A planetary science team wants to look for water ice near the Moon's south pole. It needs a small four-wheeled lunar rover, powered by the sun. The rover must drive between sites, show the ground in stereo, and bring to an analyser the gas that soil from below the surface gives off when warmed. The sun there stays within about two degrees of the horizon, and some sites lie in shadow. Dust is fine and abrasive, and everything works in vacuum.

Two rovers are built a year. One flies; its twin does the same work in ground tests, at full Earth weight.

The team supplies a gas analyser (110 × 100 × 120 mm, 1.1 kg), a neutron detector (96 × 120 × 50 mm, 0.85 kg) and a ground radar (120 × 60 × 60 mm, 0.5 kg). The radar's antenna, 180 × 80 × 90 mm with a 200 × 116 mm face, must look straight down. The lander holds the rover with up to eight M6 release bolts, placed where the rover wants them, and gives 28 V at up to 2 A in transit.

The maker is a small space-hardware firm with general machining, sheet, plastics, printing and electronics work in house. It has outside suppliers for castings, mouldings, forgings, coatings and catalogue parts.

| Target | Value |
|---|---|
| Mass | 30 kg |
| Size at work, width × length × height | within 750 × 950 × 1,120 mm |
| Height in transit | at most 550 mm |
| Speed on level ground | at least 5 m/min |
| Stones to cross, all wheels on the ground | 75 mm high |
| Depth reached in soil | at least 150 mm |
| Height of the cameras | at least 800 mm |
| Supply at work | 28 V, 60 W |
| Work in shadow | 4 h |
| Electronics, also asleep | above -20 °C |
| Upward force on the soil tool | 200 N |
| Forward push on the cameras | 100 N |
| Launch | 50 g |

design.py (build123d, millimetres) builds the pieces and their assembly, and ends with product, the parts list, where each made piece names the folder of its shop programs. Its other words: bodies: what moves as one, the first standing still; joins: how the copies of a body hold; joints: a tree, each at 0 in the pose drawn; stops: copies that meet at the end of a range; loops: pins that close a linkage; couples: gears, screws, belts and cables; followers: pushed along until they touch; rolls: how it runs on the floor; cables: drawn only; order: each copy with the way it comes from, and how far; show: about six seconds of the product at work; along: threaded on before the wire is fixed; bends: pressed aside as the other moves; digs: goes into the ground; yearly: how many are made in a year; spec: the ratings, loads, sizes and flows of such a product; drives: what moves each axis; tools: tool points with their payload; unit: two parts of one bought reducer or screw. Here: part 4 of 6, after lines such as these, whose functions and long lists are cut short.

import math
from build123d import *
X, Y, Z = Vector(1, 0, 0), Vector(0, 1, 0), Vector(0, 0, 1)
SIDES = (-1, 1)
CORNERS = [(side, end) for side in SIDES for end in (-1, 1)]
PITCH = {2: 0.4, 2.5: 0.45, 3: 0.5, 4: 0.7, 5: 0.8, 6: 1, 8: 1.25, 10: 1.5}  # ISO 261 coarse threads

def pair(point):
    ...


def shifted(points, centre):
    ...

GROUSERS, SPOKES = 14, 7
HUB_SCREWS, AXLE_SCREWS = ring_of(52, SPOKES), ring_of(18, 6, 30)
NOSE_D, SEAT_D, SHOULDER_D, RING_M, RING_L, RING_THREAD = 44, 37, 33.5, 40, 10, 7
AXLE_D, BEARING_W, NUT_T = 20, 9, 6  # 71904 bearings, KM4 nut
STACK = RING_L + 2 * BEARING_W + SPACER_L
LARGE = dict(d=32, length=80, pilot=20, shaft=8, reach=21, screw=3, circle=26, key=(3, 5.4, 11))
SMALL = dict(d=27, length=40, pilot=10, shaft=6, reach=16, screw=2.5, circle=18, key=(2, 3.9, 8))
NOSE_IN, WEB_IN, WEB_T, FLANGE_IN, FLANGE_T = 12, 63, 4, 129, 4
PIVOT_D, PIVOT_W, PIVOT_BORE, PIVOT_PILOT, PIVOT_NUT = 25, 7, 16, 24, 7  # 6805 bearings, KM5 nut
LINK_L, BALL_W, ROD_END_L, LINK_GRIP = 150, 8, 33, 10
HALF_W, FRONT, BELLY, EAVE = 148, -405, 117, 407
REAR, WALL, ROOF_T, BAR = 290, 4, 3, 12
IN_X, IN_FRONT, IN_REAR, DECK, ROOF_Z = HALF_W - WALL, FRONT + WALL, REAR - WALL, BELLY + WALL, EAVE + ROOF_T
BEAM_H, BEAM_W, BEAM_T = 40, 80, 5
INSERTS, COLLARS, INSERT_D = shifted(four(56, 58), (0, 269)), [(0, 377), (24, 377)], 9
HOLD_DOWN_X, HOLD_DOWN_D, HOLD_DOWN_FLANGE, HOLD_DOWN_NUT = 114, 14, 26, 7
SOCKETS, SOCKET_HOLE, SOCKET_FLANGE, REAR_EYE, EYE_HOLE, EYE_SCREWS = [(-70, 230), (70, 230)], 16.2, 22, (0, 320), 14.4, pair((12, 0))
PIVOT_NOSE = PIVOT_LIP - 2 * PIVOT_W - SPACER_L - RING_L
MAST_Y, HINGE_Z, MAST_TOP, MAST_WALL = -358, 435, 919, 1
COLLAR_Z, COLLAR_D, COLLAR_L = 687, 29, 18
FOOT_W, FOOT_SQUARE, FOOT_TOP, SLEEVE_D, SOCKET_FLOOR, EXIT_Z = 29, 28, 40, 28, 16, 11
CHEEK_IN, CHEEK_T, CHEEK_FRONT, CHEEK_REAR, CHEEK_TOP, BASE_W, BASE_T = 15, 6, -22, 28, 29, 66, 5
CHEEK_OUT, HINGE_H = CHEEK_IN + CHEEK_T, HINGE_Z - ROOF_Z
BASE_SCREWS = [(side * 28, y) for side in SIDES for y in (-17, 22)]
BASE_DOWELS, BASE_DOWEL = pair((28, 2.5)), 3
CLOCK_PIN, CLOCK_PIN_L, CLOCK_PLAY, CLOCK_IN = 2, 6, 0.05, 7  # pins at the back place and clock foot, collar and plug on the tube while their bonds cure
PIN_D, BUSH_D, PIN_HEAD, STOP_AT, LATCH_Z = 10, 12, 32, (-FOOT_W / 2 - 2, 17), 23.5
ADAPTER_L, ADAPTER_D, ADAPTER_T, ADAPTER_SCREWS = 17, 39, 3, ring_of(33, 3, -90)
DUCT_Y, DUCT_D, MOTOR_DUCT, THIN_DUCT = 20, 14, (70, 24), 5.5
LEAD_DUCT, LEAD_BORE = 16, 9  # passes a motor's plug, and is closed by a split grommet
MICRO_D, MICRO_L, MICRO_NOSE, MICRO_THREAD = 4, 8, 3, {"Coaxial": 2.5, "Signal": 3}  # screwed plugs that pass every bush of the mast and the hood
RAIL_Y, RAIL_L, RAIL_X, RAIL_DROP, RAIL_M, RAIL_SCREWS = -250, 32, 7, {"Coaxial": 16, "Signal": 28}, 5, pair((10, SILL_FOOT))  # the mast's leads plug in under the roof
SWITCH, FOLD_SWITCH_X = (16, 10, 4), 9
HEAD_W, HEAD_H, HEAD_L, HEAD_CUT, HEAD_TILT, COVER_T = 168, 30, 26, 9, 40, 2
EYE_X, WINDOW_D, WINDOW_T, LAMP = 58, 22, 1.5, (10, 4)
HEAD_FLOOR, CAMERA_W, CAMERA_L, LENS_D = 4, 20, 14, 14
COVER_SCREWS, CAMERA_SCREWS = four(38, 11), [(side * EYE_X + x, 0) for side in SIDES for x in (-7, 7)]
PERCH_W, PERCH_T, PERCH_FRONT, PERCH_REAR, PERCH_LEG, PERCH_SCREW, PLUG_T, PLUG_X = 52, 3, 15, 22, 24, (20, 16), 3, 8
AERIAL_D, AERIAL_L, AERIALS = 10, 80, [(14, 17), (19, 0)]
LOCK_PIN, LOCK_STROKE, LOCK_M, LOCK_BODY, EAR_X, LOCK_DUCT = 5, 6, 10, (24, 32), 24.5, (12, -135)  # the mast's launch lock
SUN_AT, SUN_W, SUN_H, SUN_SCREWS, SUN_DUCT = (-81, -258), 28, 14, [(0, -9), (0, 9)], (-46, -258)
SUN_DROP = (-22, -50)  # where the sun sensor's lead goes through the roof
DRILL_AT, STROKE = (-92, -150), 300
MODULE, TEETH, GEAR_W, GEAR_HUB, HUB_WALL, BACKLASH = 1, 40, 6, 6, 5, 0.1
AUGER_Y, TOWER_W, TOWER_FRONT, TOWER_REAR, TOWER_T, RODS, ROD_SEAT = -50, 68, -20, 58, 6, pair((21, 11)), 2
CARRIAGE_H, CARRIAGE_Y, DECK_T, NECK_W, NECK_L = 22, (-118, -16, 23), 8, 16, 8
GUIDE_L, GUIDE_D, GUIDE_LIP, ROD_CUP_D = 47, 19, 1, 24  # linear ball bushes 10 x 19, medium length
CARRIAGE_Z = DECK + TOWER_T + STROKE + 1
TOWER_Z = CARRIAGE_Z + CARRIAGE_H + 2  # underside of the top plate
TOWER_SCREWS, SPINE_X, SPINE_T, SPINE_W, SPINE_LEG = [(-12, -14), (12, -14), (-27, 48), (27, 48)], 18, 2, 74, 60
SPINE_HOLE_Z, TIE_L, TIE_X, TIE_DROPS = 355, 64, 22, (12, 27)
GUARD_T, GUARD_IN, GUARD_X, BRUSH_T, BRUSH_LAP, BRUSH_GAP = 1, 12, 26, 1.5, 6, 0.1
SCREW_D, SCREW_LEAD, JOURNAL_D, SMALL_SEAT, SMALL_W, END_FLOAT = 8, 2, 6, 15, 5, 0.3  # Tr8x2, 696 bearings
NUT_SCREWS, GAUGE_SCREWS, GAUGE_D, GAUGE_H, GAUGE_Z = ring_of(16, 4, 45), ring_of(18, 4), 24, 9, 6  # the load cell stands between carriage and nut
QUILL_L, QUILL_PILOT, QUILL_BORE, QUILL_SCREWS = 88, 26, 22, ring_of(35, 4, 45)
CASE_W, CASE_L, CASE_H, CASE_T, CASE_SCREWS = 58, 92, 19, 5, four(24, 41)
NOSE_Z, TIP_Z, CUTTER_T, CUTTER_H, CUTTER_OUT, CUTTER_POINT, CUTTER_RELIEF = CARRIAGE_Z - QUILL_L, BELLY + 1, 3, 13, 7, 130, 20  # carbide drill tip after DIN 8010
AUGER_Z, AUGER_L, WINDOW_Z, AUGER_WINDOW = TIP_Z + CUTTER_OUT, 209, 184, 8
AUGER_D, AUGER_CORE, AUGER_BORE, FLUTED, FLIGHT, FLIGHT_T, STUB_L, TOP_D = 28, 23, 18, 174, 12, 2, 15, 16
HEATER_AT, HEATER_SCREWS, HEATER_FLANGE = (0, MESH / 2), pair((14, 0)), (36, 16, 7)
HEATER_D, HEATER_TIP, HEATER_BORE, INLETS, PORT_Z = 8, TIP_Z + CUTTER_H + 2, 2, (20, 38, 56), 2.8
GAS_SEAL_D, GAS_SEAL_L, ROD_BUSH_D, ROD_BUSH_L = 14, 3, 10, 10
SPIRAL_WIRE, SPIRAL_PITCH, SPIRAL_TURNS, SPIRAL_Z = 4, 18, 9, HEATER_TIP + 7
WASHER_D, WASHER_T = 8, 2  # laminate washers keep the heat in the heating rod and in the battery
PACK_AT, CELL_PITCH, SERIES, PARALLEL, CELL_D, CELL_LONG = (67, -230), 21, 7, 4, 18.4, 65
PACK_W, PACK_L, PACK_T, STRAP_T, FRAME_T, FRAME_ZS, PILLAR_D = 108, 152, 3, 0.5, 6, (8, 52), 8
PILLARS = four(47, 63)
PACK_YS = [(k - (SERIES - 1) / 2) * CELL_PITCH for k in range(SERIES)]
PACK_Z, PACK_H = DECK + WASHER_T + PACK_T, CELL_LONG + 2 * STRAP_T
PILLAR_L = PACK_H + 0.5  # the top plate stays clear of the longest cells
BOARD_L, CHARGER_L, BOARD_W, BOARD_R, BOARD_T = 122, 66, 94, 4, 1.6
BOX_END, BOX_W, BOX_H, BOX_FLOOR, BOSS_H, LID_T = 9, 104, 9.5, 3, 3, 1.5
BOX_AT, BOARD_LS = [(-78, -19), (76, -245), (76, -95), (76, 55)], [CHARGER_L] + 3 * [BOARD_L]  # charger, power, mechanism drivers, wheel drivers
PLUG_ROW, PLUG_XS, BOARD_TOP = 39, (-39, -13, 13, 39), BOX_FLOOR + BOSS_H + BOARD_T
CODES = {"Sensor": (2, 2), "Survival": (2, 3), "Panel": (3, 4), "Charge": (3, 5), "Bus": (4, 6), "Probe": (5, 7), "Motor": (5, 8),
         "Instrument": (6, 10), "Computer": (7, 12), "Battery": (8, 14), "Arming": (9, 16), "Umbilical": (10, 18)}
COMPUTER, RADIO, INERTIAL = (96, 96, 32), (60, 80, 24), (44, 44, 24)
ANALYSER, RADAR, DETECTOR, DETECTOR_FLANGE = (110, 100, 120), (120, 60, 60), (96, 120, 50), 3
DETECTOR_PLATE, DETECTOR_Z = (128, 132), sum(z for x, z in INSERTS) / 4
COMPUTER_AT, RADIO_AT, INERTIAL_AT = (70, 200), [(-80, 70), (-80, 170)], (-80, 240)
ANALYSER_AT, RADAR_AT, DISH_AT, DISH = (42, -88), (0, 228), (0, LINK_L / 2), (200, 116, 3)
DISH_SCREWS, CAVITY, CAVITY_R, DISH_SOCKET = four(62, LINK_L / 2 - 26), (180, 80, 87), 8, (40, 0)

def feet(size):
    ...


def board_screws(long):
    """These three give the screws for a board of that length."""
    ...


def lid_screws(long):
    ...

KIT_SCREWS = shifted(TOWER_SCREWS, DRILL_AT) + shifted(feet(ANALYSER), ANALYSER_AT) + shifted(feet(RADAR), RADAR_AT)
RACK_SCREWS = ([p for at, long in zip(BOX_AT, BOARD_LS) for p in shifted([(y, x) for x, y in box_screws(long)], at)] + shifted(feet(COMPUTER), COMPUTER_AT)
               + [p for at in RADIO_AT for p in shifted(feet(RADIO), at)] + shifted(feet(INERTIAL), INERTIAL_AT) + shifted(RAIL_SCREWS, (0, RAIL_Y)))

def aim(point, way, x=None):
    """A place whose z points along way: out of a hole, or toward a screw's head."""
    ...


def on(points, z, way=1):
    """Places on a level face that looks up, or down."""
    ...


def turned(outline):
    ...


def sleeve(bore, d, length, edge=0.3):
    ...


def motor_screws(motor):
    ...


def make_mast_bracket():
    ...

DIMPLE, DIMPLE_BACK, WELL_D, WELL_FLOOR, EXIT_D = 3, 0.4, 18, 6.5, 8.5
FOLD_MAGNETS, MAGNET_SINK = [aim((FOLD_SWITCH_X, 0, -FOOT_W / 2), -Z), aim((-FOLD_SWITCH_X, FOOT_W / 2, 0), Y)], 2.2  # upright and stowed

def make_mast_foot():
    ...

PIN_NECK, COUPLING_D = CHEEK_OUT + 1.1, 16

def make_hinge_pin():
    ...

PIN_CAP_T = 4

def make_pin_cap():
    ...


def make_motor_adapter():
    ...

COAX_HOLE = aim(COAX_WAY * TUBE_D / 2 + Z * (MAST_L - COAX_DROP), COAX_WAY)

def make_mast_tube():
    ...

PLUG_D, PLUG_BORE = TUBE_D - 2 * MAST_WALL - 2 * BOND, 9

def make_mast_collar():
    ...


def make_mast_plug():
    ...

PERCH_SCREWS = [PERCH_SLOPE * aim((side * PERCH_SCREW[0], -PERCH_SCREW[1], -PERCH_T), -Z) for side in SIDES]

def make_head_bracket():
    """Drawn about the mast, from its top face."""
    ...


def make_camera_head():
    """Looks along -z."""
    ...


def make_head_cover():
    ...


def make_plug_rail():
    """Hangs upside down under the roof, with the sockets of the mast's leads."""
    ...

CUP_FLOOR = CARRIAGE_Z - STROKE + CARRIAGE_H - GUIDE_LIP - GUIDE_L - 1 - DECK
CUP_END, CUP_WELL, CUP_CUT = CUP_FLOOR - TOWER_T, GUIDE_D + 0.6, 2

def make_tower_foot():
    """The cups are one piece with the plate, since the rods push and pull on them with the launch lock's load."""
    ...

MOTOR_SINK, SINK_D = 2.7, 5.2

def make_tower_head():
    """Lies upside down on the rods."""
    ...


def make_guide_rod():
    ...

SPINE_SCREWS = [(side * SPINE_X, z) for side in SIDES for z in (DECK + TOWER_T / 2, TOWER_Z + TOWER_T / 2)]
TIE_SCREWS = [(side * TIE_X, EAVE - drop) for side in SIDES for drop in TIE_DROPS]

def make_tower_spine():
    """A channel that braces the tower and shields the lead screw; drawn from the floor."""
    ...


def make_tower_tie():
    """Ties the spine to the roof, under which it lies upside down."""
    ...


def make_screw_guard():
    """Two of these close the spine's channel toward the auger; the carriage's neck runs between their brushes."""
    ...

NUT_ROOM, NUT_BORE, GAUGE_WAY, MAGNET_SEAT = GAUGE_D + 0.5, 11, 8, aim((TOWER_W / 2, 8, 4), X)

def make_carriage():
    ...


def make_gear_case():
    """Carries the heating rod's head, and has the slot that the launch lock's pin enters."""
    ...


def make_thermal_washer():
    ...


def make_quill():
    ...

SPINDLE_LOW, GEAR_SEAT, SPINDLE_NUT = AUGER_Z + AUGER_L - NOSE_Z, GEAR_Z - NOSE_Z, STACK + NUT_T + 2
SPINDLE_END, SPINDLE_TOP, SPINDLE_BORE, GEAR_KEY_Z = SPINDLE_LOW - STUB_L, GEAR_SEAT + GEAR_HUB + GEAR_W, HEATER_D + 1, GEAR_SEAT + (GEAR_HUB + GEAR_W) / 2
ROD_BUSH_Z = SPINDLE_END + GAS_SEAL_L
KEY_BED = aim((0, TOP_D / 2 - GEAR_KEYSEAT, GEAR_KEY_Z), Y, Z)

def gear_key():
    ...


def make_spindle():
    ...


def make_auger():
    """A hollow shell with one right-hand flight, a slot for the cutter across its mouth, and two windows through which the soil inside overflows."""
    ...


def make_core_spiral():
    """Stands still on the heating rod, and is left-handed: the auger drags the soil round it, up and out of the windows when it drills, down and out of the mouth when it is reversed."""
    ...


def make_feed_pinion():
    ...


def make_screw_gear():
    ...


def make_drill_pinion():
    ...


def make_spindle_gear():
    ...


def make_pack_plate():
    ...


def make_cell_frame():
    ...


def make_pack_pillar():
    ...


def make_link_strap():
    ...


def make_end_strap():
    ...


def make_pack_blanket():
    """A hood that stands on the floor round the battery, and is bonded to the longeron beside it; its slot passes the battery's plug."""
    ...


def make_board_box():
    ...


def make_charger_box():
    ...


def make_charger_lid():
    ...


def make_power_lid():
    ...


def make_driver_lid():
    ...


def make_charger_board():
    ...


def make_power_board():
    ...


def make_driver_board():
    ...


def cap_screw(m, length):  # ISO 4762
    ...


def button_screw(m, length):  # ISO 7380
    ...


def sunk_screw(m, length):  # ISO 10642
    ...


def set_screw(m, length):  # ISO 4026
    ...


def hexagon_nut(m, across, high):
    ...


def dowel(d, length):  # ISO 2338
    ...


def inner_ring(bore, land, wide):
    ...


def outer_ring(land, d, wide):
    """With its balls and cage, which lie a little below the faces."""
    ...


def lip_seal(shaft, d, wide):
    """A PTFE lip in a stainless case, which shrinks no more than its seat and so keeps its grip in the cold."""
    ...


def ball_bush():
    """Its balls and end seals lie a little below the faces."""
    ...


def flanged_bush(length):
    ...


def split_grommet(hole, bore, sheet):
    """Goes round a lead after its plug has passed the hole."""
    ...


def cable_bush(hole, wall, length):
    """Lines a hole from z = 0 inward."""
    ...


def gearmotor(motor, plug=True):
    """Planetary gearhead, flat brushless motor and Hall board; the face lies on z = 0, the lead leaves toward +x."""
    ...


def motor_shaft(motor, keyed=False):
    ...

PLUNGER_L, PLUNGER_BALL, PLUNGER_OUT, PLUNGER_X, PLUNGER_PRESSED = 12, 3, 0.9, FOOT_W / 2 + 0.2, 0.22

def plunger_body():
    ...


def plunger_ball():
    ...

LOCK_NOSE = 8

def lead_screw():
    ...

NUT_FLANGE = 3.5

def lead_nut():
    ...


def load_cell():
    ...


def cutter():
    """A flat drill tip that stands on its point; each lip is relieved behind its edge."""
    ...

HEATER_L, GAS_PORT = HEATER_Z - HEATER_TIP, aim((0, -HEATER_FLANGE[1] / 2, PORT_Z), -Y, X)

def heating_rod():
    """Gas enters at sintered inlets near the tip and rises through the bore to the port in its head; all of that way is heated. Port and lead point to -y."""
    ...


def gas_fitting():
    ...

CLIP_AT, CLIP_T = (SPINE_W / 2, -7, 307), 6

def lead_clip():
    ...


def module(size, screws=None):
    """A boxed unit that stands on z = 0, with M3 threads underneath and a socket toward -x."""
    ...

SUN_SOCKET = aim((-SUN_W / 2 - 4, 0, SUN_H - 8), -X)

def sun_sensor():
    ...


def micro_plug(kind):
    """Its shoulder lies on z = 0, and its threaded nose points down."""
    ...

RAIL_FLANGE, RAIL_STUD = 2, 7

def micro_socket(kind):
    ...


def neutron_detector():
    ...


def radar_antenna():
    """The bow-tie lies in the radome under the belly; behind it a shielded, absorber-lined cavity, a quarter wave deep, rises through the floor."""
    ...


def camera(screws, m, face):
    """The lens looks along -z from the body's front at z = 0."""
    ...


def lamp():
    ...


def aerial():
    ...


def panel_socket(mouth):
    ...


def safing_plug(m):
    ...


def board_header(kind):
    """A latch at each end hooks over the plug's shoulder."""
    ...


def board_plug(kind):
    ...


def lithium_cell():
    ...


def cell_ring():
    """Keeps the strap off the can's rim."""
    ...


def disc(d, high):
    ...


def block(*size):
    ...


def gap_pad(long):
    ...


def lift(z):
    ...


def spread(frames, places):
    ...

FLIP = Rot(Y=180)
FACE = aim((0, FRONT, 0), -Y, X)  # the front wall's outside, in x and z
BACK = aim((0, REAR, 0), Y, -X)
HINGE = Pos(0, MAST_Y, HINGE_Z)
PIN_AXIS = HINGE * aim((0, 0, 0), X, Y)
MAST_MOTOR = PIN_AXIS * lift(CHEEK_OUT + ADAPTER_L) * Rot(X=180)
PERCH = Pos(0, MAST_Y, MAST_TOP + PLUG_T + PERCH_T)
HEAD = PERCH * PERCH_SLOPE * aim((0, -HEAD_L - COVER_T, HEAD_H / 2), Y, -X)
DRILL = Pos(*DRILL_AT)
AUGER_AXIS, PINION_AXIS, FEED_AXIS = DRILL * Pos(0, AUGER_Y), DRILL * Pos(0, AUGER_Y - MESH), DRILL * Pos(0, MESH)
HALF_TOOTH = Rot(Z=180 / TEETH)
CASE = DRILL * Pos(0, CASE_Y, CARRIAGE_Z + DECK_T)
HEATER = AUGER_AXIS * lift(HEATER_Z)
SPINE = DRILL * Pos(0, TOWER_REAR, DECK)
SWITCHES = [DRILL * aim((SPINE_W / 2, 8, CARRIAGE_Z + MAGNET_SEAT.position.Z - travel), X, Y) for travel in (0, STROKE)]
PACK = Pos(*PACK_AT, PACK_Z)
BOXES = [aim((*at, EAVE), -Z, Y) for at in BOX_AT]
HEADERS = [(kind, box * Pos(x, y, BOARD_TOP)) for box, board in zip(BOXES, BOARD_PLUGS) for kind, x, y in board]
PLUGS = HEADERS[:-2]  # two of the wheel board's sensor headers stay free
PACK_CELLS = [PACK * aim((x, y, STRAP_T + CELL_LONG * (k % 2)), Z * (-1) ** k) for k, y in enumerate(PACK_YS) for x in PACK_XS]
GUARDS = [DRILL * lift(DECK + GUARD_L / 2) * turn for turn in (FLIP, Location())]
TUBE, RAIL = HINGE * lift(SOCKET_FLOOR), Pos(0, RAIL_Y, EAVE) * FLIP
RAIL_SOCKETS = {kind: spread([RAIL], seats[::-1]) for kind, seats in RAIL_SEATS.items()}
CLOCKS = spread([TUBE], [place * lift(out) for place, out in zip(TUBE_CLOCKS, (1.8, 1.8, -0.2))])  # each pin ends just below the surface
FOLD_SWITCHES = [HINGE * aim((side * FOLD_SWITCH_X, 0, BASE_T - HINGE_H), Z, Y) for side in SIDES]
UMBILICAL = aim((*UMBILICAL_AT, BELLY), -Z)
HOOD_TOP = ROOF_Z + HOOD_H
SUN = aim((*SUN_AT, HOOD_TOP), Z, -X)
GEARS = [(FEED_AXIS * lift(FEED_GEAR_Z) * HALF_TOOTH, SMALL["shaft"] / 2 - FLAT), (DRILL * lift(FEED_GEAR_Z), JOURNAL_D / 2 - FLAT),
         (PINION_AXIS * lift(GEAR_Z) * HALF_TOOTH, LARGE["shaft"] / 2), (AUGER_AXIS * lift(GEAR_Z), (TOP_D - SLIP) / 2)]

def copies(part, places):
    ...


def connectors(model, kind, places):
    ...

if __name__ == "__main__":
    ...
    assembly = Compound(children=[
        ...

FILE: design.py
        HINGE * make_mast_bracket(),  # Mast bracket-1
        *copies(cap_screw(4, 14), spread([HINGE], on(BASE_SCREWS, BASE_T - HINGE_H))),  # Bracket screw
        *copies(dowel(BASE_DOWEL, 8), spread([HINGE], on(BASE_DOWELS, BASE_T - HINGE_H, -1))),  # Bracket dowel
        *copies(flanged_bush(7), [HINGE * aim((side * CHEEK_OUT, 0, 0), X * side) for side in SIDES]),  # Hinge bush
        HINGE * aim((-CHEEK_OUT + 1, *STOP_AT), X) * dowel(4, 40),  # Stop pin-1
        HINGE * aim((PLUNGER_X, 0, LATCH_Z), -X) * plunger_body(),  # Latch-1
        HINGE * aim((PLUNGER_X, 0, LATCH_Z), -X) * plunger_ball(),  # Latch ball-1
        HINGE * make_mast_foot(),  # Mast foot-1
        *copies(disc(4, 2), spread(spread([HINGE], FOLD_MAGNETS), [lift(-MAGNET_SINK)])),  # Mast magnet
        *copies(block(*SWITCH), FOLD_SWITCHES),  # Mast switch
        PIN_AXIS * make_hinge_pin(),  # Hinge pin-1
        HINGE * aim((0, -14, 0), Y) * dowel(4, 28),  # Foot pin-1

        PIN_AXIS * lift(-PIN_NECK) * FLIP * make_pin_cap(),  # Pin cap-1
        PIN_AXIS * lift(-PIN_NECK - PIN_CAP_T) * FLIP * button_screw(5, 12),  # Pin screw-1
        PIN_AXIS * lift(CHEEK_OUT) * make_motor_adapter(),  # Motor adapter-1
        *copies(cap_screw(2.5, 8), spread([PIN_AXIS], on(ADAPTER_SCREWS, CHEEK_OUT + ADAPTER_T))),  # Adapter screw
        MAST_MOTOR * gearmotor(SMALL, plug=False),  # Mast motor-1
        MAST_MOTOR * motor_shaft(SMALL, keyed=True),  # Mast motor shaft-1
        *copies(cap_screw(2.5, 8), spread([MAST_MOTOR], on(motor_screws(SMALL), ADAPTER_T))),  # Mast motor screw
        TUBE * make_mast_tube(),  # Mast tube-1
        *copies(dowel(CLOCK_PIN, CLOCK_PIN_L), spread(CLOCKS, [FLIP])),  # Clocking pin
        Pos(0, MAST_Y, COLLAR_Z - COLLAR_L / 2) * make_mast_collar(),  # Mast collar-1
        Pos(0, MAST_Y, MAST_TOP) * make_mast_plug(),  # Mast plug-1
        PERCH * make_head_bracket(),  # Head bracket-1
        *copies(button_screw(3, 8), spread([PERCH], on(pair((PLUG_X, 0)), 0) + PERCH_SCREWS)),  # Head screw
        HEAD * make_camera_head(),  # Camera head-1
        HEAD * lift(HEAD_L) * make_head_cover(),  # Head cover-1
        *copies(button_screw(2.5, 8), spread([HEAD], on(COVER_SCREWS, HEAD_L + COVER_T))),  # Cover screw
        *copies(disc(WINDOW_D - 0.2, WINDOW_T), spread([HEAD], on(pair((EYE_X, 0)), 0))),  # Window
        *copies(camera(pair((7, 0)), 2, CAMERA_L), spread([HEAD], on(pair((EYE_X, 0)), HEAD_L - CAMERA_L))),  # Mast camera
        *copies(cap_screw(2, 6), spread([HEAD], on(CAMERA_SCREWS, HEAD_L + COVER_T))),  # Camera screw
        HEAD * lamp(),  # Head lamp-1
        HEAD * lift(HEAD_L) * split_grommet(8, 5, 2),  # Grommet-1
        SPINE * aim((0, 0, SPINE_HOLE_Z - DECK), Y, Z) * split_grommet(LEAD_DUCT, LEAD_BORE, SPINE_T),  # Spine grommet-1
        Pos(*MOTOR_DUCT) * Pos(0, MAST_Y, EAVE - BEAM_T) * split_grommet(LEAD_DUCT, 4, BEAM_T + ROOF_T),  # Roof grommet-1
        Pos(0, MAST_Y + DUCT_Y, ROOF_Z) * cable_bush(DUCT_D, 1, ROOF_T + BEAM_T),  # Roof cable bush-1
        HINGE * aim((0, FOOT_W / 2, EXIT_Z), Y) * cable_bush(EXIT_D, 0.5, 5),  # Foot cable bush-1
        PERCH * cable_bush(PLUG_BORE, 0.5, 20),  # Head cable bush-1
        *copies(cable_bush(THIN_DUCT, 0.5, ROOF_T), [TUBE * COAX_HOLE, Pos(*SUN_DUCT, HOOD_TOP), Pos(*SUN_DROP, ROOF_Z)]),  # Small cable bush
        *copies(aerial(), [PERCH * Pos(*AERIALS[0]), PERCH * Pos(*AERIALS[1], -PERCH_T) * FLIP]),  # Antenna
        *copies(hexagon_nut(5, 8, 2.5), [PERCH * Pos(*AERIALS[0], -PERCH_T) * FLIP, PERCH * Pos(*AERIALS[1])]),  # Antenna nut
        RAIL * make_plug_rail(),  # Plug rail-1
        *copies(micro_socket("Coaxial"), RAIL_SOCKETS["Coaxial"]),  # Coaxial socket
        *copies(micro_plug("Coaxial"), spread(RAIL_SOCKETS["Coaxial"], [lift(RAIL_FLANGE)])),  # Coaxial plug
        *copies(micro_socket("Signal"), RAIL_SOCKETS["Signal"]),  # Signal socket
        *copies(micro_plug("Signal"), spread(RAIL_SOCKETS["Signal"], [lift(RAIL_FLANGE)]) + [SUN * SUN_SOCKET]),  # Signal plug

        DRILL * lift(DECK) * make_tower_foot(),  # Tower foot-1
        DRILL * lift(TOWER_Z + TOWER_T) * FLIP * make_tower_head(),  # Tower head-1
        *copies(make_guide_rod(), spread([DRILL], on(RODS, DECK + CUP_FLOOR - ROD_SEAT))),  # Guide rod
        *copies(sunk_screw(4, 12), spread([DRILL], on(RODS, DECK + CUP_END, -1) + on(RODS, TOWER_Z + TOWER_T))),  # Rod screw
        SPINE * make_tower_spine(),  # Tower spine-1
        *copies(button_screw(3, 8), [SPINE * aim((x, SPINE_T, z - DECK), Y) for x, z in SPINE_SCREWS]),  # Spine screw
        SPINE * Pos(0, SPINE_T, EAVE - DECK) * FLIP * make_tower_tie(),  # Tower tie-1
        *copies(button_screw(3, 6), [SPINE * aim((x, 0, z - DECK), -Y) for x, z in TIE_SCREWS]),  # Tie screw
        *copies(make_screw_guard(), GUARDS),  # Screw guard
        *copies(button_screw(3, 6), [DRILL * aim((side * GUARD_X, TOWER_FRONT - GUARD_T, z + TOWER_T / 2), -Y) for z in (TOWER_Z, DECK) for side in SIDES]),  # Guard screw
        *copies(block(GUARD_IN + BRUSH_LAP, BRUSH_T, STROKE - 1), spread([DRILL], on(pair(((GUARD_IN + BRUSH_LAP) / 2 + BRUSH_GAP, TOWER_FRONT - GUARD_T - BRUSH_T / 2)), CARRIAGE_Z - STROKE))),  # Guard brush
        *copies(block(*SWITCH), SWITCHES),  # End switch
        *copies(inner_ring(JOURNAL_D, 8.9, SMALL_W), [DRILL * lift(DECK + TOWER_T - SMALL_W), DRILL * lift(TOWER_Z)]),  # Screw bearing inner
        *copies(outer_ring(8.9, SMALL_SEAT, SMALL_W), [DRILL * lift(DECK + TOWER_T - SMALL_W), DRILL * lift(TOWER_Z)]),  # Screw bearing outer
        DRILL * lift(DECK + TOWER_T) * lead_screw(),  # Lead screw-1
        DRILL * lift(CARRIAGE_Z + GAUGE_Z) * load_cell(),  # Load cell-1
        *copies(sunk_screw(3, 10), spread([DRILL], on(GAUGE_SCREWS, CARRIAGE_Z, -1))),  # Load cell screw
        DRILL * lift(CARRIAGE_Z + GAUGE_Z + GAUGE_H) * lead_nut(),  # Lead nut-1
        *copies(cap_screw(3, 8), spread([DRILL], on(NUT_SCREWS, CARRIAGE_Z + GAUGE_Z + GAUGE_H + NUT_FLANGE))),  # Lead nut screw
        FEED_AXIS * lift(TOWER_Z) * gearmotor(SMALL),  # Feed motor-1
        FEED_AXIS * lift(TOWER_Z) * HALF_TOOTH * motor_shaft(SMALL),  # Feed motor shaft-1
        *copies(cap_screw(2.5, 8), spread([FEED_AXIS], on(motor_screws(SMALL), TOWER_Z + TOWER_T - MOTOR_SINK))),  # Feed motor screw
        GEARS[0][0] * make_feed_pinion(),  # Feed pinion-1
        GEARS[1][0] * make_screw_gear(),  # Screw gear-1
        GEARS[2][0] * make_drill_pinion(),  # Drill pinion-1
        GEARS[3][0] * make_spindle_gear(),  # Spindle gear-1
        AUGER_AXIS * lift(NOSE_Z) * KEY_BED * gear_key(),  # Gear key-1
        *copies(set_screw(3, 5), [place * aim((seat + 5, 0, GEAR_HUB / 2), X) for place, seat in GEARS]),  # Gear set screw
        DRILL * lift(CARRIAGE_Z) * make_carriage(),  # Carriage-1
        *copies(ball_bush(), spread([DRILL], on(RODS, CARRIAGE_Z + CARRIAGE_H - GUIDE_LIP - GUIDE_L))),  # Carriage bush
        DRILL * lift(CARRIAGE_Z) * MAGNET_SEAT * FLIP * disc(4, 2),  # Carriage magnet-1
        AUGER_AXIS * lift(CARRIAGE_Z) * make_quill(),  # Quill-1
        *copies(sunk_screw(3, 16), spread([AUGER_AXIS], on(QUILL_SCREWS, CARRIAGE_Z + DECK_T))),  # Quill screw
        AUGER_AXIS * lift(NOSE_Z) * make_spindle(),  # Spindle-1
        AUGER_AXIS * lift(NOSE_Z + ROD_BUSH_Z) * turned(sleeve(HEATER_D + 0.1, ROD_BUSH_D, ROD_BUSH_L, 0.2)),  # Rod bush-1
        AUGER_AXIS * lift(NOSE_Z + SPINDLE_END) * lip_seal(HEATER_D, GAS_SEAL_D, GAS_SEAL_L),  # Gas seal-1
        AUGER_AXIS * lift(AUGER_Z) * make_auger(),  # Auger-1
        AUGER_AXIS * lift(TIP_Z) * cutter(),  # Cutter-1
        PINION_AXIS * lift(CARRIAGE_Z) * gearmotor(LARGE),  # Drill motor-1
        PINION_AXIS * lift(CARRIAGE_Z) * HALF_TOOTH * Rot(Z=90) * motor_shaft(LARGE, keyed=True),  # Drill motor shaft-1
        *copies(cap_screw(3, 14), spread([PINION_AXIS], on(motor_screws(LARGE), CARRIAGE_Z + DECK_T))),  # Drill motor screw
        CASE * make_gear_case(),  # Gear case-1
        *copies(button_screw(3, 25), spread([CASE], on(CASE_SCREWS, CASE_H))),  # Case screw
        HEATER * heating_rod(),  # Heating rod-1
        *copies(make_thermal_washer(), spread([HEATER], on(HEATER_SCREWS, -WASHER_T) + on(HEATER_SCREWS, HEATER_FLANGE[2])) + on(shifted(PILLARS, PACK_AT), DECK)),  # Thermal washer
        *copies(cap_screw(3, 16), spread([HEATER], on(HEATER_SCREWS, HEATER_FLANGE[2] + WASHER_T))),  # Flange screw
        HEATER * GAS_PORT * gas_fitting(),  # Gas fitting-1
        AUGER_AXIS * lift(SPIRAL_Z) * make_core_spiral(),  # Core spiral-1
        DRILL * Pos(*CLIP_AT) * lead_clip(),  # Lead clip-1

        *copies(make_pack_plate(), [PACK * lift(-PACK_T), PACK * lift(PILLAR_L)]),  # Pack plate
        *copies(make_pack_pillar(), spread([PACK], on(PILLARS, 0))),  # Pack pillar
        *copies(make_cell_frame(), [PACK * lift(z) for z in FRAME_ZS]),  # Cell frame
        *copies(lithium_cell(), PACK_CELLS),  # Battery cell
        *copies(cell_ring(), PACK_CELLS),  # Cell ring
        *copies(make_link_strap(), [PACK * Pos(0, y + CELL_PITCH / 2, 0 if k % 2 else PACK_H - STRAP_T) for k, y in enumerate(PACK_YS[:-1])]),  # Link strap
        *copies(make_end_strap(), [PACK * Pos(0, PACK_YS[0]) * Rot(Z=180), PACK * Pos(0, PACK_YS[-1], PACK_H - STRAP_T)]),  # End strap
        PACK * lift(PILLAR_L + PACK_T) * block(50, 80, 8),  # Battery protection-1
        PACK * aim((PACK_W / 2, 0, sum(FRAME_ZS) / 2 + FRAME_T / 2), X, Y) * block(100, FRAME_ZS[1] - FRAME_ZS[0] + FRAME_T, 0.5),  # Battery heater-1
        *copies(button_screw(3, 10), spread([PACK], on(PILLARS, PILLAR_L + PACK_T))),  # Pack top screw
        *copies(sunk_screw(3, 16), on(shifted(PILLARS, PACK_AT), BELLY, -1)),  # Pack screw
        Pos(*PACK_AT, DECK) * make_pack_blanket(),  # Pack blanket-1

        BOXES[0] * make_charger_box(),  # Charger box-1
        *copies(make_board_box(), BOXES[1:]),  # Board box
        BOXES[0] * lift(BOX_FLOOR) * gap_pad(CHARGER_L),  # Charger pad-1
        *copies(gap_pad(BOARD_L), spread(BOXES[1:], [lift(BOX_FLOOR)])),  # Gap pad
        BOXES[0] * lift(BOX_H) * make_charger_lid(),  # Charger lid-1
        BOXES[1] * lift(BOX_H) * make_power_lid(),  # Power lid-1
        *copies(make_driver_lid(), spread(BOXES[2:], [lift(BOX_H)])),  # Driver lid
        BOXES[0] * lift(BOX_FLOOR + BOSS_H) * make_charger_board(),  # Charger board-1
        BOXES[1] * lift(BOX_FLOOR + BOSS_H) * make_power_board(),  # Power board-1
        *copies(make_driver_board(), spread(BOXES[2:], [lift(BOX_FLOOR + BOSS_H)])),  # Driver board
        *copies(button_screw(3, 6), [box * place for box, long in zip(BOXES, BOARD_LS) for place in on(board_screws(long), BOARD_TOP)]),  # Board screw
        *connectors(board_header, "Sensor", HEADERS),  # Sensor header
        *connectors(board_plug, "Sensor", PLUGS),  # Sensor plug
        *connectors(board_header, "Panel", HEADERS),  # Panel header
        *connectors(board_plug, "Panel", PLUGS),  # Panel plug
        *connectors(board_header, "Charge", HEADERS),  # Charge header
        *connectors(board_plug, "Charge", PLUGS),  # Charge plug
        *connectors(board_header, "Survival", HEADERS),  # Survival header
        *connectors(board_plug, "Survival", PLUGS),  # Survival plug
        *connectors(board_header, "Probe", HEADERS),  # Probe header
        *connectors(board_plug, "Probe", PLUGS),  # Probe plug
        *connectors(board_header, "Bus", HEADERS),  # Bus header
        *connectors(board_plug, "Bus", PLUGS),  # Bus plug
        *connectors(board_header, "Motor", HEADERS),  # Motor header
        *connectors(board_plug, "Motor", PLUGS),  # Motor plug
        *connectors(board_header, "Instrument", HEADERS),  # Instrument header
        *connectors(board_plug, "Instrument", PLUGS),  # Instrument plug
        *connectors(board_header, "Computer", HEADERS),  # Computer header
        *connectors(board_plug, "Computer", PLUGS),  # Computer plug
        *connectors(board_header, "Battery", HEADERS),  # Battery header
        *connectors(board_plug, "Battery", PLUGS),  # Battery plug
        *connectors(board_header, "Arming", HEADERS),  # Arming header
        *connectors(board_plug, "Arming", PLUGS),  # Arming plug
        *connectors(board_header, "Umbilical", HEADERS),  # Umbilical header
        *connectors(board_plug, "Umbilical", PLUGS),  # Umbilical plug
        *copies(button_screw(3, 8), [box * place for box, long in zip(BOXES, BOARD_LS) for place in on(lid_screws(long), BOX_H + LID_T)]),  # Lid screw
        aim((*COMPUTER_AT, EAVE), -Z, X) * module(COMPUTER),  # Computer-1
        *copies(module(RADIO), [aim((*at, EAVE), -Z, -X) for at in RADIO_AT]),  # Radio
        aim((*INERTIAL_AT, EAVE), -Z, -X) * module(INERTIAL),  # Inertial unit-1
        *copies(sunk_screw(3, 10), on(RACK_SCREWS, ROOF_Z)),  # Rack screw
        SUN * sun_sensor(),  # Sun sensor-1
        aim((*ANALYSER_AT, DECK), Z, -X) * module(ANALYSER),  # Gas analyser-1
        aim((*RADAR_AT, DECK), Z, -X) * module(RADAR),  # Radar-1
        *copies(sunk_screw(3, 10), on(KIT_SCREWS, BELLY, -1)),  # Kit screw
        Pos(*DISH_AT, BELLY) * radar_antenna(),  # Radar antenna-1
        *copies(button_screw(3, 16), on(shifted(DISH_SCREWS, DISH_AT), BELLY - DISH[2], -1)),  # Radar antenna screw
        aim((0, IN_FRONT, DETECTOR_Z), Y, -X) * neutron_detector(),  # Neutron detector-1
        *copies(cap_screw(5, 8), spread([FACE], on(INSERTS, -WALL - DETECTOR_FLANGE, -1))),  # Detector screw
        BACK * Pos(*REAR_EYE, -WALL) * Rot(X=180) * camera(EYE_SCREWS, 2.5, 0),  # Rear camera-1
        BACK * Pos(*SOCKETS[0]) * panel_socket(12),  # Rear socket-1
        BACK * Pos(*SOCKETS[1]) * panel_socket(8),  # Loop socket-1
        UMBILICAL * panel_socket(10),  # Umbilical socket-1
        *copies(hexagon_nut(16, 19, 3), spread([BACK], on(SOCKETS, -WALL, -1)) + [UMBILICAL * lift(-WALL) * FLIP]),  # Socket nut
        BACK * Pos(*SOCKETS[0]) * safing_plug(12),  # Safing plug-1
        BACK * Pos(*SOCKETS[1]) * safing_plug(8),  # Loop plug-1
    ])


# ---------------------------------------------------------------- what the pieces are

def one(name, k=1):
    return f"{name}-{k}"


def some(name, count, group=0):
    """The copies of that piece in the group'th set of count."""
    return [one(name, group * count + k + 1) for k in range(count)]


def made(material, finish, *names):
    return {name: {"folder": name.lower().replace(" ", "_").replace("-", "_"), "material": material, "finish": finish} for name in names}


def unit(name, material, finish, grams, *threads):
    return {"bought": name, "material": material, "finish": finish, "grams": grams, **({"threads": [t for some_threads in threads for t in some_threads]} if threads else {})}


def thread(male, d, z0, z1, pitch=None, points=((0, 0),)):
    return [{"male": male, "d": d, "pitch": pitch or PITCH[d], "from": [x, y, z0], "to": [x, y, z1]} for x, y in points]


def geared(name, motor, title, grams, finish="steel"):
    return {name: unit(title, "stainless steel, samarium-cobalt magnets", finish, grams, thread(False, motor["screw"], 0, -7, points=motor_screws(motor))),
            name + " shaft": unit(title, "stainless steel", "steel", round(grams / 25))}


def boxed(title, size, grams, screws=None, finish="aluminium"):
    return unit(title, "aluminium case", finish, grams, thread(False, 3, 0, 8, points=screws or feet(size)))


ALLOY, SHEET, STRONG, STAINLESS, TITANIUM, LAMINATE = "aluminium 6061-T6", "aluminium 5052-H32", "aluminium 7075-T6", "stainless steel 303", "titanium grade 2", "phenolic laminate"
GOLD, AMBER, CARBON, GREY = "#b09a68 anodised aluminium", "#a87c42 anodised aluminium", "#26282a plastic", "#55585c anodised aluminium"
SCREWS = {
    "ISO10642 M3x10": ["Floor screw", "Panel screw", "Rack screw", "Kit screw", "Load cell screw"], "ISO10642 M3x12": ["Hub screw"],
    "ISO10642 M3x16": ["Quill screw", "Pack screw"], "ISO10642 M4x12": ["Collar screw", "Rod screw"],
    "ISO7380 M2.5x8": ["Rear screw", "Cover screw"], "ISO7380 M2.5x10": ["Front screw"], "ISO7380 M3x10": ["Hood screw", "Pack top screw"], "ISO7380 M3x12": ["Side screw"],
    "ISO7380 M3x6": ["Hood cap screw", "Short hood screw", "Board screw", "Tie screw", "Guard screw"], "ISO7380 M3x8": ["Roof screw", "Cradle screw", "Head screw", "Spine screw", "Lid screw"],
    "ISO7380 M3x16": ["Radar antenna screw"], "ISO7380 M3x25": ["Case screw"], "ISO7380 M4x25": ["Frame screw"], "ISO7380 M5x12": ["Pin screw"],
    "ISO4762 M2x6": ["Camera screw"], "ISO4762 M2.5x8": ["Adapter screw", "Mast motor screw", "Feed motor screw"],
    "ISO4762 M3x8": ["Axle screw", "Lead nut screw"], "ISO4762 M3x10": ["Wheel motor screw"], "ISO4762 M3x14": ["Drill motor screw"], "ISO4762 M3x16": ["Flange screw"],
    "ISO4762 M4x12": ["Drive screw", "Post screw", "Sensor screw"], "ISO4762 M4x14": ["Bracket screw"], "ISO4762 M4x16": ["Pivot screw"], "ISO4762 M4x35": ["Rocker screw"],
    "ISO4762 M5x16": ["Link screw"], "ISO4026 M3x5": ["Gear set screw"],
    "ISO4035 M5": ["Link nut", "Antenna nut"], "ISO2338 3x30": ["Rocker pin"], "ISO2338 4x40": ["Stop pin"], "ISO2338 4x28": ["Foot pin"],
    "ISO2338 3x8": ["Bracket dowel"], "ISO2338 2x6": ["Clocking pin"],
}
# Lubrication: what rolls has PFPE vacuum grease, which runs from -80 deg C; what slides has a dry film, a PTFE liner or a bush of filled PEEK.
GREASED = "PFPE vacuum grease"
AXLE_BEARING, PIVOT_BEARING, SCREW_BEARING = [f"{kind}, stainless, {GREASED}" for kind in (
    "angular contact ball bearing 71904, 20 x 37 x 9", "ball bearing 6805, 25 x 37 x 7, shielded", "ball bearing 696, 6 x 15 x 5, shielded")]
ROD_END, LATCH = "rod end M5, male, right-hand, bore 5, 4.2 kN, stainless, PTFE lined", "ball plunger M5 x 12, slot, stainless, MoS2 dry film, 6 to 12 N"
FEED_SET, PULLER = "lead screw Tr8x2 with flanged nut, machined ends, MoS2 dry film", "latching solenoid pin puller, pin 5, stroke 6, 28 V 1 A, pull 40 N, side load 1.4 kN"
WARMED = f"{GREASED}, 2 W heater with thermostat"
MICRO_KINDS = {"Coaxial": "micro coaxial 50 ohm", "Signal": "keyed nano circular six-pole"}

PIECES = {
    **made(LAMINATE, CARBON, "Floor", "Side wall", "Front wall", "Rear wall", "Solar panel"),
    **made(LAMINATE, "black plastic", "Panel rib"),
    **made(LAMINATE, "#8a6a3a plastic", "Hub insulator", "Pack plate", "Thermal washer"),
    **made(ALLOY, "white paint", "Roof"),
    **made(ALLOY, "aluminium", "Longeron", "Corner post", "Pivot post", "Sill", "Mast beam", "Stiffener", "Wall insert", "Wall collar", "Panel standoff", "Mast cradle",
           "Differential post", "Link rod", "Motor adapter", "Mast plug", "Tower foot", "Carriage", "Gear case", "Quill", "Pack pillar", "Board box",
           "Charger box", "Charger lid", "Power lid", "Driver lid", "Tower tie", "Plug rail"),
    **made(ALLOY, GOLD, "Wheel hub", "Hood cap", "Mast bracket", "Mast foot", "Mast collar"),
    **made(ALLOY, "#b8ae9c anodised aluminium", "Hub plate"),
    **made(ALLOY, GREY, "Rocker hub", "Rocker end", "Rocker tube", "Pivot housing", "Cell frame"),
    **made(ALLOY, "#808284 anodised aluminium", "Mast tube"),
    **made(ALLOY, "#3a3c3e anodised aluminium", "Camera head"),
    **made(SHEET, "#3a3c3e anodised aluminium", "Head cover", "Head bracket", "Top cleat", "Low cleat"),
    **made(SHEET, GOLD, "Rim", "Grouser", "Spoke", "Hood"),
    **made(SHEET, AMBER, "Nose strip", "Brow strip", "Brow end"),
    **made(SHEET, "aluminium", "Tower spine", "Screw guard", "Bay wall", "Edge strip"),
    **made(STRONG, "aluminium", "Lever", "Differential bar", "Tower head"),
    **made(TITANIUM, "titanium", "Drive housing", "Pivot shaft", "Hold-down"),
    **made(STAINLESS, "stainless steel", "Axle", "Bearing ring", "Outer spacer", "Axle spacer", "Pivot spacer", "Pin cap", "Spindle", "Screw gear", "Spindle gear"),
    **made("hardened shaft steel", "steel", "Guide rod"),
    **made("stainless steel 420", "stainless steel", "Auger", "Hinge pin"),
    **made("phosphor bronze", "bronze", "Feed pinion", "Drill pinion"),
    **made("nickel silver", "nickel", "Cell tab"),
    **made("stainless steel 304", "stainless steel", "Link strap", "End strap", "Core spiral"),
    **made("PET", "#a88e50 plastic", "Panel film"),
    **made("PET", CARBON, "Side blanket", "Front blanket", "Rear blanket", "Belly blanket", "Roof blanket", "Pack blanket"),
    **made("felt", "white felt", "Felt ring"),
    **made("FR4", "green", "Charger board", "Power board", "Driver board"),
    **{name: {"bought": size, "finish": "stainless steel"} for size, names in SCREWS.items() for name in names},
    "Detector screw": {"bought": "ISO4762 M5x8", "finish": "blackened steel"},
    **geared("Wheel motor", LARGE, f"brushless planetary gear motor 32 mm, 24 V 15 W, 531:1, 8 rpm, 5 N m, Hall sensors, detent brake 3.5 N m, {WARMED}", 365),
    **geared("Drill motor", LARGE, f"brushless planetary gear motor 32 mm, 24 V 20 W, 86:1, 60 rpm, 1.7 N m, Hall sensors, {WARMED}", 325),
    **geared("Mast motor", SMALL, f"brushless planetary gear motor 27 mm, 24 V 3 W, 1014:1, 4 N m, Hall sensors, detent brake, {WARMED}", 125, "#3c3068 anodised aluminium"),
    **geared("Feed motor", SMALL, f"brushless planetary gear motor 27 mm, 24 V 5 W, 84:1, 60 rpm, 0.4 N m, Hall sensors, {WARMED}", 115),
    "Pin puller": unit(PULLER, "stainless steel", "stainless steel", 70, thread(True, LOCK_M, -LOCK_NOSE, 0)),
    "Lock pin": unit(PULLER, "stainless steel 17-4 PH", "steel", 5),
    "Load cell": unit("through-hole load cell 24 x 9, push and pull 500 N, overload stops to 2.5 kN, with amplifier, 5 V", "stainless steel", "stainless steel", 22,
                      thread(False, 3, GAUGE_H, GAUGE_H - 5.5, points=NUT_SCREWS), thread(False, 3, 0, 5, points=GAUGE_SCREWS)),
    "Floor brush": {**unit("brush seal 100 x 96, two opposed rows of bristles 0.2 x 44 in a frame, for bonding", "PEEK", "black plastic", 10), "flexible": True},
    "Guard brush": {**unit("strip brush 18 wide, bristles 12 long, cut to length, for bonding", "PEEK", "black plastic", 6), "flexible": True},
    "Hold-down nut": unit("thin nut ISO 8675 M14x1.5", "stainless steel", "stainless steel", 15, thread(False, HOLD_DOWN_D, 0, HOLD_DOWN_NUT, 1.5)),
    "Axle bearing inner": unit(AXLE_BEARING, "stainless steel 440C", "steel", 12),
    "Axle bearing outer": unit(AXLE_BEARING, "stainless steel 440C", "steel", 24),
    "Pivot bearing inner": unit(PIVOT_BEARING, "stainless steel 440C", "steel", 7),
    "Pivot bearing outer": unit(PIVOT_BEARING, "stainless steel 440C", "steel", 15),
    "Screw bearing inner": unit(SCREW_BEARING, "stainless steel 440C", "steel", 1.2),
    "Screw bearing outer": unit(SCREW_BEARING, "stainless steel 440C", "steel", 2.7),
    "Axle nut": unit("lock nut KM4, M20x1, self-locking", "stainless steel", "steel", 19, thread(False, AXLE_D, 0, NUT_T, 1)),
    "Pivot nut": unit("lock nut KM5, M25x1.5, self-locking", "stainless steel", "steel", 28, thread(False, PIVOT_D, 0, PIVOT_NUT, 1.5)),
    "Lip seal": unit("metal-cased PTFE rotary shaft seal 28 x 34 x 4", "stainless steel case, PTFE lip", "stainless steel", 4),
    "Rod end eye": unit(ROD_END, "stainless steel 17-4 PH", "stainless steel", 9.2, thread(True, 5, -ROD_END_L, -13)),
    "Rod end ball": unit(ROD_END, "stainless steel 440C", "steel", 3.8),
    "Latch": unit(LATCH, "stainless steel", "stainless steel", 1.4, thread(True, 5, -PLUNGER_L, 0)),
    "Latch ball": unit(LATCH, "hardened stainless steel 440C", "hardened steel", 0.1),
    "Hinge bush": unit("flanged plain bush 10 x 12 x 7, flange 18, dry", "filled PEEK", "dark grey plastic", 0.6),
    "Bar bush": unit("flanged plain bush 10 x 12 x 10, flange 18, dry", "filled PEEK", "dark grey plastic", 0.7),
    "Carriage bush": unit(f"linear ball bush 10 x 19 x 47, medium, stainless, sealed, {GREASED}, 588 N", "stainless steel 440C", "steel", 52),
    "Rod bush": unit("plain bush 8 x 10 x 10, dry, bore D11 when pressed in, to 250 C", "filled PEEK", "dark grey plastic", 0.4),
    "Cutter": unit("carbide drill tip for brazing DIN 8010, 28 x 3 x 13, 130 deg", "tungsten carbide", "hardened steel", 11),
    "Bar magnet": unit("ring magnet 22 x 12 x 2, diametral", "samarium-cobalt", "nickel", 4),
    **{f"{place} magnet": {"bought": "MAGNET 4x2"} for place in ("Carriage", "Mast")},
    "Angle sensor": unit("Hall angle sensor 26 mm, 5 V, centre hole", "aluminium case", "black plastic", 8),
    **{f"{place} switch": unit("Hall proximity sensor, flat, 5 V", "epoxy", "black plastic", 2) for place in ("End", "Mast")},
    "Lead screw": unit(FEED_SET, "stainless steel", "steel", 112),
    "Lead nut": unit(FEED_SET, "bronze", "bronze", 12),
    "Heating rod": unit("flanged gas sampling rod 8 x 324, bore 2, sintered inlets, heated from tip to head, 28 V 20 W, with thermostat and thermal fuse", "stainless steel and ceramic", "stainless steel", 105,
                        [{"male": False, "d": 3, "pitch": PITCH[3], "from": list(GAS_PORT.position), "to": list((GAS_PORT * lift(-5)).position)}]),
    "Gas fitting": unit("straight capillary fitting M3 for 1.6 tube, with captive sealing washer and 2 um sintered filter", "stainless steel", "stainless steel", 1.1, thread(True, 3, -4, 0)),
    "Gas seal": unit("metal-cased PTFE rotary shaft seal 8 x 14 x 3", "stainless steel case, PTFE lip", "stainless steel", 1),
    "Lead clip": unit("cable clip, three ways, for bonding", "PEEK", "black plastic", 2),
    "Lever key": unit("parallel key DIN 6885-3 B 6 x 4 x 10", "stainless steel 316", "steel", 1.9),
    "Gear key": unit("parallel key DIN 6885-3 A 5 x 3 x 10", "stainless steel 316", "steel", 1.1),

    "Solar cell": unit("triple-junction solar cell 88 x 37 with cover glass, interconnects and bypass diode, 2.4 V 0.5 A", "germanium", "#24252b plastic", 3.6),
    "Panel terminal": unit("solar panel terminal block with string diodes and NTC thermistor 100k B3950, 60 V 3 A", "epoxy", "black plastic", 5),
    "Battery cell": unit("lithium-ion cell 18650, sleeved, 3.6 V 3.4 Ah", "steel, nickel plated", "nickel", 46),
    "Cell ring": unit("insulating ring for 18650 cells, 18 x 9.5 x 0.3, self-adhesive", "aramid paper", "white plastic", 0.05),
    **{f"{kind} header": unit(f"latching board header, 2 x {pins} ways at 2 mm, coding {span}, gold, 3 A a pin", "PPS, gilt bronze pins", "black plastic", round(0.16 * pins, 1)) for kind, (pins, span) in CODES.items()},
    **{f"{kind} plug": unit(f"keyed crimp plug with back shell, 2 x {pins} ways at 2 mm, coding {span}, gold, 3 A a pin", "PPS, gilt contacts", "black plastic", round(0.3 * pins, 1)) for kind, (pins, span) in CODES.items()},
    **{f"{kind} plug": unit(f"{MICRO_KINDS[kind]} plug, 4 across, screwed", "stainless steel, gilt contacts", "stainless steel", 0.6, thread(True, m, -MICRO_NOSE, 0, 0.35)) for kind, m in MICRO_THREAD.items()},
    **{f"{kind} socket": unit(f"{MICRO_KINDS[kind]} bulkhead socket M5", "stainless steel, gilt contacts", "stainless steel", 1.3, thread(True, RAIL_M, -RAIL_STUD, 0),
                              thread(False, m, RAIL_FLANGE, RAIL_FLANGE - MICRO_NOSE - 1, 0.35)) for kind, m in MICRO_THREAD.items()},
    **{name: unit(f"thermal gap pad {size} x 3.5, drawn pressed to 3, 3 W/m K, tacky, low outgassing", "silicone", "grey rubber", grams)
       for name, size, grams in (("Gap pad", "116 x 60", 50), ("Charger pad", "60 x 60", 26))},
    "Battery protection": unit("lithium-ion protection and balancer module 7S 10 A with thermistor and heater thermostat", "FR4, potted", "black plastic", 55),
    "Battery heater": unit("polyimide foil heater on an aluminium backing, 28 V 10 W, self-adhesive", "polyimide and aluminium", "#b87820 plastic", 5),
    "Survival heater": unit("polyimide foil heater 36 x 120, 28 V 20 W, self-adhesive, with thermostat (on at 0 C, off at 10 C, each within 3 K) and thermal fuse", "polyimide and aluminium", "#b87820 plastic", 9),
    "Computer": boxed("on-board computer with vision processor and watchdog, 5 V 10 W", COMPUTER, 330),
    "Radio": boxed("radio transceiver 2.4 GHz, 5 V 3 W", RADIO, 130),
    "Inertial unit": boxed("inertial measurement unit, 5 V 1 W", INERTIAL, 55),
    "Sun sensor": boxed("digital sun sensor, 5 V 0.1 W", None, 20, SUN_SCREWS, GOLD),
    "Gas analyser": boxed("ion-trap mass spectrometer with pressure gauges, heated inlet and heated transfer line, 28 V 20 W", ANALYSER, 1100),
    "Radar": boxed("ground-penetrating radar electronics, 28 V 6 W", RADAR, 520),
    "Radar antenna": unit("shielded bow-tie radar antenna 800 MHz, absorber-lined cavity 180 x 80 x 90, with coaxial socket", "circuit laminate, foam and aluminium", "dark grey plastic", 330),
    "Neutron detector": unit("neutron detector, 28 V 2 W", "aluminium case", "aluminium", 850),
    "Mast camera": unit("camera module 20 x 20 with lens, 5 V 1 W", "aluminium and glass", "black plastic", 16, thread(False, 2, CAMERA_L, CAMERA_L - 6, points=pair((7, 0)))),
    "Rear camera": unit("hazard camera module 32 x 20 with wide lens, 5 V 1 W", "aluminium and glass", "black plastic", 22, thread(False, 2.5, 0, 6, points=EYE_SCREWS)),
    "Window": unit("fused silica window 21.8 x 1.5, coated", "glass", "#70747a glass", 1.3),
    "Head lamp": unit("LED lamp module, 5 V 1 W", "aluminium and silicone", "white plastic", 2),
    "Grommet": unit("split rubber grommet 8 x 5 x 2", "silicone", "black rubber", 0.3),
    **{f"{place} grommet": unit(f"split rubber grommet {size}", "silicone", "black rubber", grams) for place, size, grams in (
        ("Roof", "16 x 4 x 8", 2.6), ("Lock", "16 x 3 x 3", 1.6), ("Spine", "16 x 9 x 2", 1.1), ("Bay", "16 x 9 x 0.5", 0.8), ("Wall", "16 x 4 x 4", 1.8))},
    **{f"{place} cable bush": unit(f"polyimide tubing {size}, cut to length", "polyimide", "#b87820 plastic", grams)
       for place, size, grams in (("Roof", "13.9 x 12", 0.45), ("Foot", "8.4 x 7.5", 0.08), ("Head", "8.9 x 8", 0.35), ("Small", "5.4 x 4.5", 0.03))},
    "Antenna": unit("sleeve antenna 2.4 GHz, 10 x 80, M5 stud", "PEEK and brass", "#d0d0cc plastic", 11, thread(True, 5, -8, 0)),
    "Rear socket": unit("circular panel socket M12, 60 V 12 A", "brass, nickel plated", "nickel", 21, thread(True, 16, -15, 0, 1.5), thread(False, 12, -5, 4, 1)),
    "Loop socket": unit("circular panel socket M8, two poles, 60 V 3 A", "brass, nickel plated", "nickel", 24, thread(True, 16, -15, 0, 1.5), thread(False, 8, -5, 4, 1)),
    "Umbilical socket": unit("pull-away separation socket with dust shutter, eight poles, 60 V 3 A", "brass, nickel plated", "nickel", 23, thread(True, 16, -15, 0, 1.5)),
    "Socket nut": unit("lock nut M16x1.5", "brass, nickel plated", "nickel", 3, thread(False, 16, 0, 3, 1.5)),
    "Safing plug": unit("arming plug M12, 60 V 12 A", "brass, nickel plated", "red plastic", 14, thread(True, 12, -4, 4, 1)),
    "Loop plug": unit("bridging plug M8, two poles", "brass, nickel plated", "black plastic", 8, thread(True, 8, -4, 4, 1)),
}

# The fine threads that are cut on the lathe
for name, cut in {
    "Bearing ring": thread(True, RING_M, 0, -RING_THREAD, 1),
    "Drive housing": thread(False, RING_M, -NOSE_IN, -NOSE_IN - RING_THREAD, 1),
    "Pivot housing": thread(False, RING_M, PIVOT_NOSE - HALF_W, PIVOT_NOSE - HALF_W + RING_THREAD, 1),
    "Quill": thread(False, RING_M, -QUILL_L, RING_THREAD - QUILL_L, 1),
    "Spindle": thread(True, AXLE_D, SPINDLE_END, SPINDLE_LOW - 2, 1) + thread(True, AXLE_D, STACK - 0.5, SPINDLE_NUT, 1),
    "Auger": thread(False, AXLE_D, AUGER_L - 3, AUGER_L - STUB_L - 1, 1),
}.items():
    PIECES[name]["threads"] = cut
PIECES["Sun sensor"]["threads"].append({"male": False, "d": MICRO_THREAD["Signal"], "pitch": 0.35, "from": list(SUN_SOCKET.position), "to": list((SUN_SOCKET * lift(-MICRO_NOSE - 1)).position)})

# ---------------------------------------------------------------- what moves, and what holds together

ROCKERS = ["right rocker", "left rocker"]
LINKS = ["right link", "left link"]
WHEEL_NAMES = [f"{'right' if side < 0 else 'left'} {'front' if end < 0 else 'rear'} wheel" for side, end in CORNERS]
DRILL_SET = len(CORNERS)  # the drill's bearing set follows those of the wheels


def each(k, *names):
    return [one(name, k + 1) for name in names]


def bearing_fixed(k):
    return each(k, "Bearing ring", "Felt ring", "Lip seal", "Outer spacer") + some("Axle bearing outer", 2, k)


def bearing_turning(k):
    return each(k, "Axle spacer", "Axle nut") + some("Axle bearing inner", 2, k)


BODIES = {"chassis": ["Floor-1"]}
for k, name in enumerate(WHEEL_NAMES):
    BODIES[name] = (each(k, "Rim", "Wheel hub", "Hub insulator", "Hub plate", "Axle", "Wheel motor shaft") + bearing_turning(k) + some("Grouser", GROUSERS, k)
                    + some("Spoke", SPOKES, k) + some("Hub screw", SPOKES, k) + some("Axle screw", len(AXLE_SCREWS), k))
for k, name in enumerate(ROCKERS):
    BODIES[name] = (each(k, "Rocker hub", "Pivot shaft", "Lever", "Lever key", "Pivot nut") + each(2 * k, "Rod end ball", "Link screw")
                    + [c for piece in ("Rocker end", "Rocker tube", "Drive housing", "Wheel motor", "Pivot bearing inner", "Pivot spacer") for c in some(piece, 2, k)]
                    + some("Rocker pin", 4, k) + some("Rocker screw", 4, k) + some("Wheel motor screw", 8, k) + some("Drive screw", 8, k) + bearing_fixed(2 * k) + bearing_fixed(2 * k + 1))
    BODIES[LINKS[k]] = each(k, "Link rod") + some("Rod end eye", 2, k) + some("Link nut", 2, k)
BODIES.update({
    "differential": ["Differential bar-1", "Bar bush-1", "Bar magnet-1", "Rod end ball-2", "Rod end ball-4", "Link screw-2", "Link screw-4"],
    "mast": (each(0, "Mast foot", "Hinge pin", "Foot pin", "Pin cap", "Pin screw", "Mast motor shaft", "Mast tube", "Mast collar", "Mast plug", "Head bracket",
                  "Camera head", "Head cover", "Head lamp", "Grommet", "Foot cable bush", "Head cable bush", "Small cable bush")
             + [c for piece in ("Window", "Mast camera", "Antenna", "Antenna nut", "Mast magnet") for c in some(piece, 2)] + some("Clocking pin", 3)
             + [c for piece in ("Head screw", "Cover screw", "Camera screw") for c in some(piece, 4)]),
    "latch": ["Latch ball-1"],
    "mast lock": ["Lock pin-1"],
    "drill lock": ["Lock pin-2"],
    "carriage": (each(0, "Carriage", "Carriage magnet", "Load cell", "Lead nut", "Quill", "Drill motor", "Gear case", "Heating rod", "Core spiral", "Gas fitting")
                 + some("Carriage bush", 2) + some("Flange screw", 2) + bearing_fixed(DRILL_SET)
                 + [c for piece in ("Thermal washer", "Load cell screw", "Lead nut screw", "Quill screw", "Drill motor screw", "Case screw") for c in some(piece, 4)]),
    "auger": each(0, "Spindle", "Rod bush", "Gas seal", "Auger", "Cutter", "Spindle gear", "Gear key") + ["Gear set screw-4"] + bearing_turning(DRILL_SET),
    "drill rotor": ["Drill motor shaft-1", "Drill pinion-1", "Gear set screw-3"],
    "lead screw": ["Lead screw-1", "Screw gear-1", "Gear set screw-2"] + some("Screw bearing inner", 2),
    "feed rotor": ["Feed motor shaft-1", "Feed pinion-1", "Gear set screw-1"],
})


def joined(how, base, *others):
    return [[other, base, how] for group in others for other in ([group] if isinstance(group, str) else group)]


# Pressed dowels, bushes and bearing rings are drawn size on size: their m6 or catalogue oversize, or a seat ground to k5, gives the grip
# Every screw and threaded ring is set with thread locker, which is listed only where nothing else holds the thread
JOINS, FRONT_TRIM = [], ["Brow strip-1"] + some("Brow end", 2) + some("Top cleat", 2) + some("Low cleat", 2)
for k in range(len(CORNERS)):  # the wheels are TIG welded
    JOINS += joined("weld", one("Rim", k + 1), some("Grouser", GROUSERS, k), some("Spoke", SPOKES, k)) + joined("weld", one("Wheel hub", k + 1), some("Spoke", SPOKES, k))
    JOINS += joined("glue", one("Rocker tube", k + 1), one("Rocker end", k + 1), one("Rocker hub", k // 2 + 1))
    JOINS += joined("press", one("Rocker end", k + 1), one("Rocker pin", 2 * k + 1)) + joined("press", one("Rocker hub", k // 2 + 1), one("Rocker pin", 2 * k + 2))
for k, (shaft, housing) in enumerate([each(k, "Axle", "Drive housing") for k in range(len(CORNERS))] + [("Spindle-1", "Quill-1")]):
    JOINS += joined("press", shaft, some("Axle bearing inner", 2, k)) + joined("press", one("Bearing ring", k + 1), one("Lip seal", k + 1))
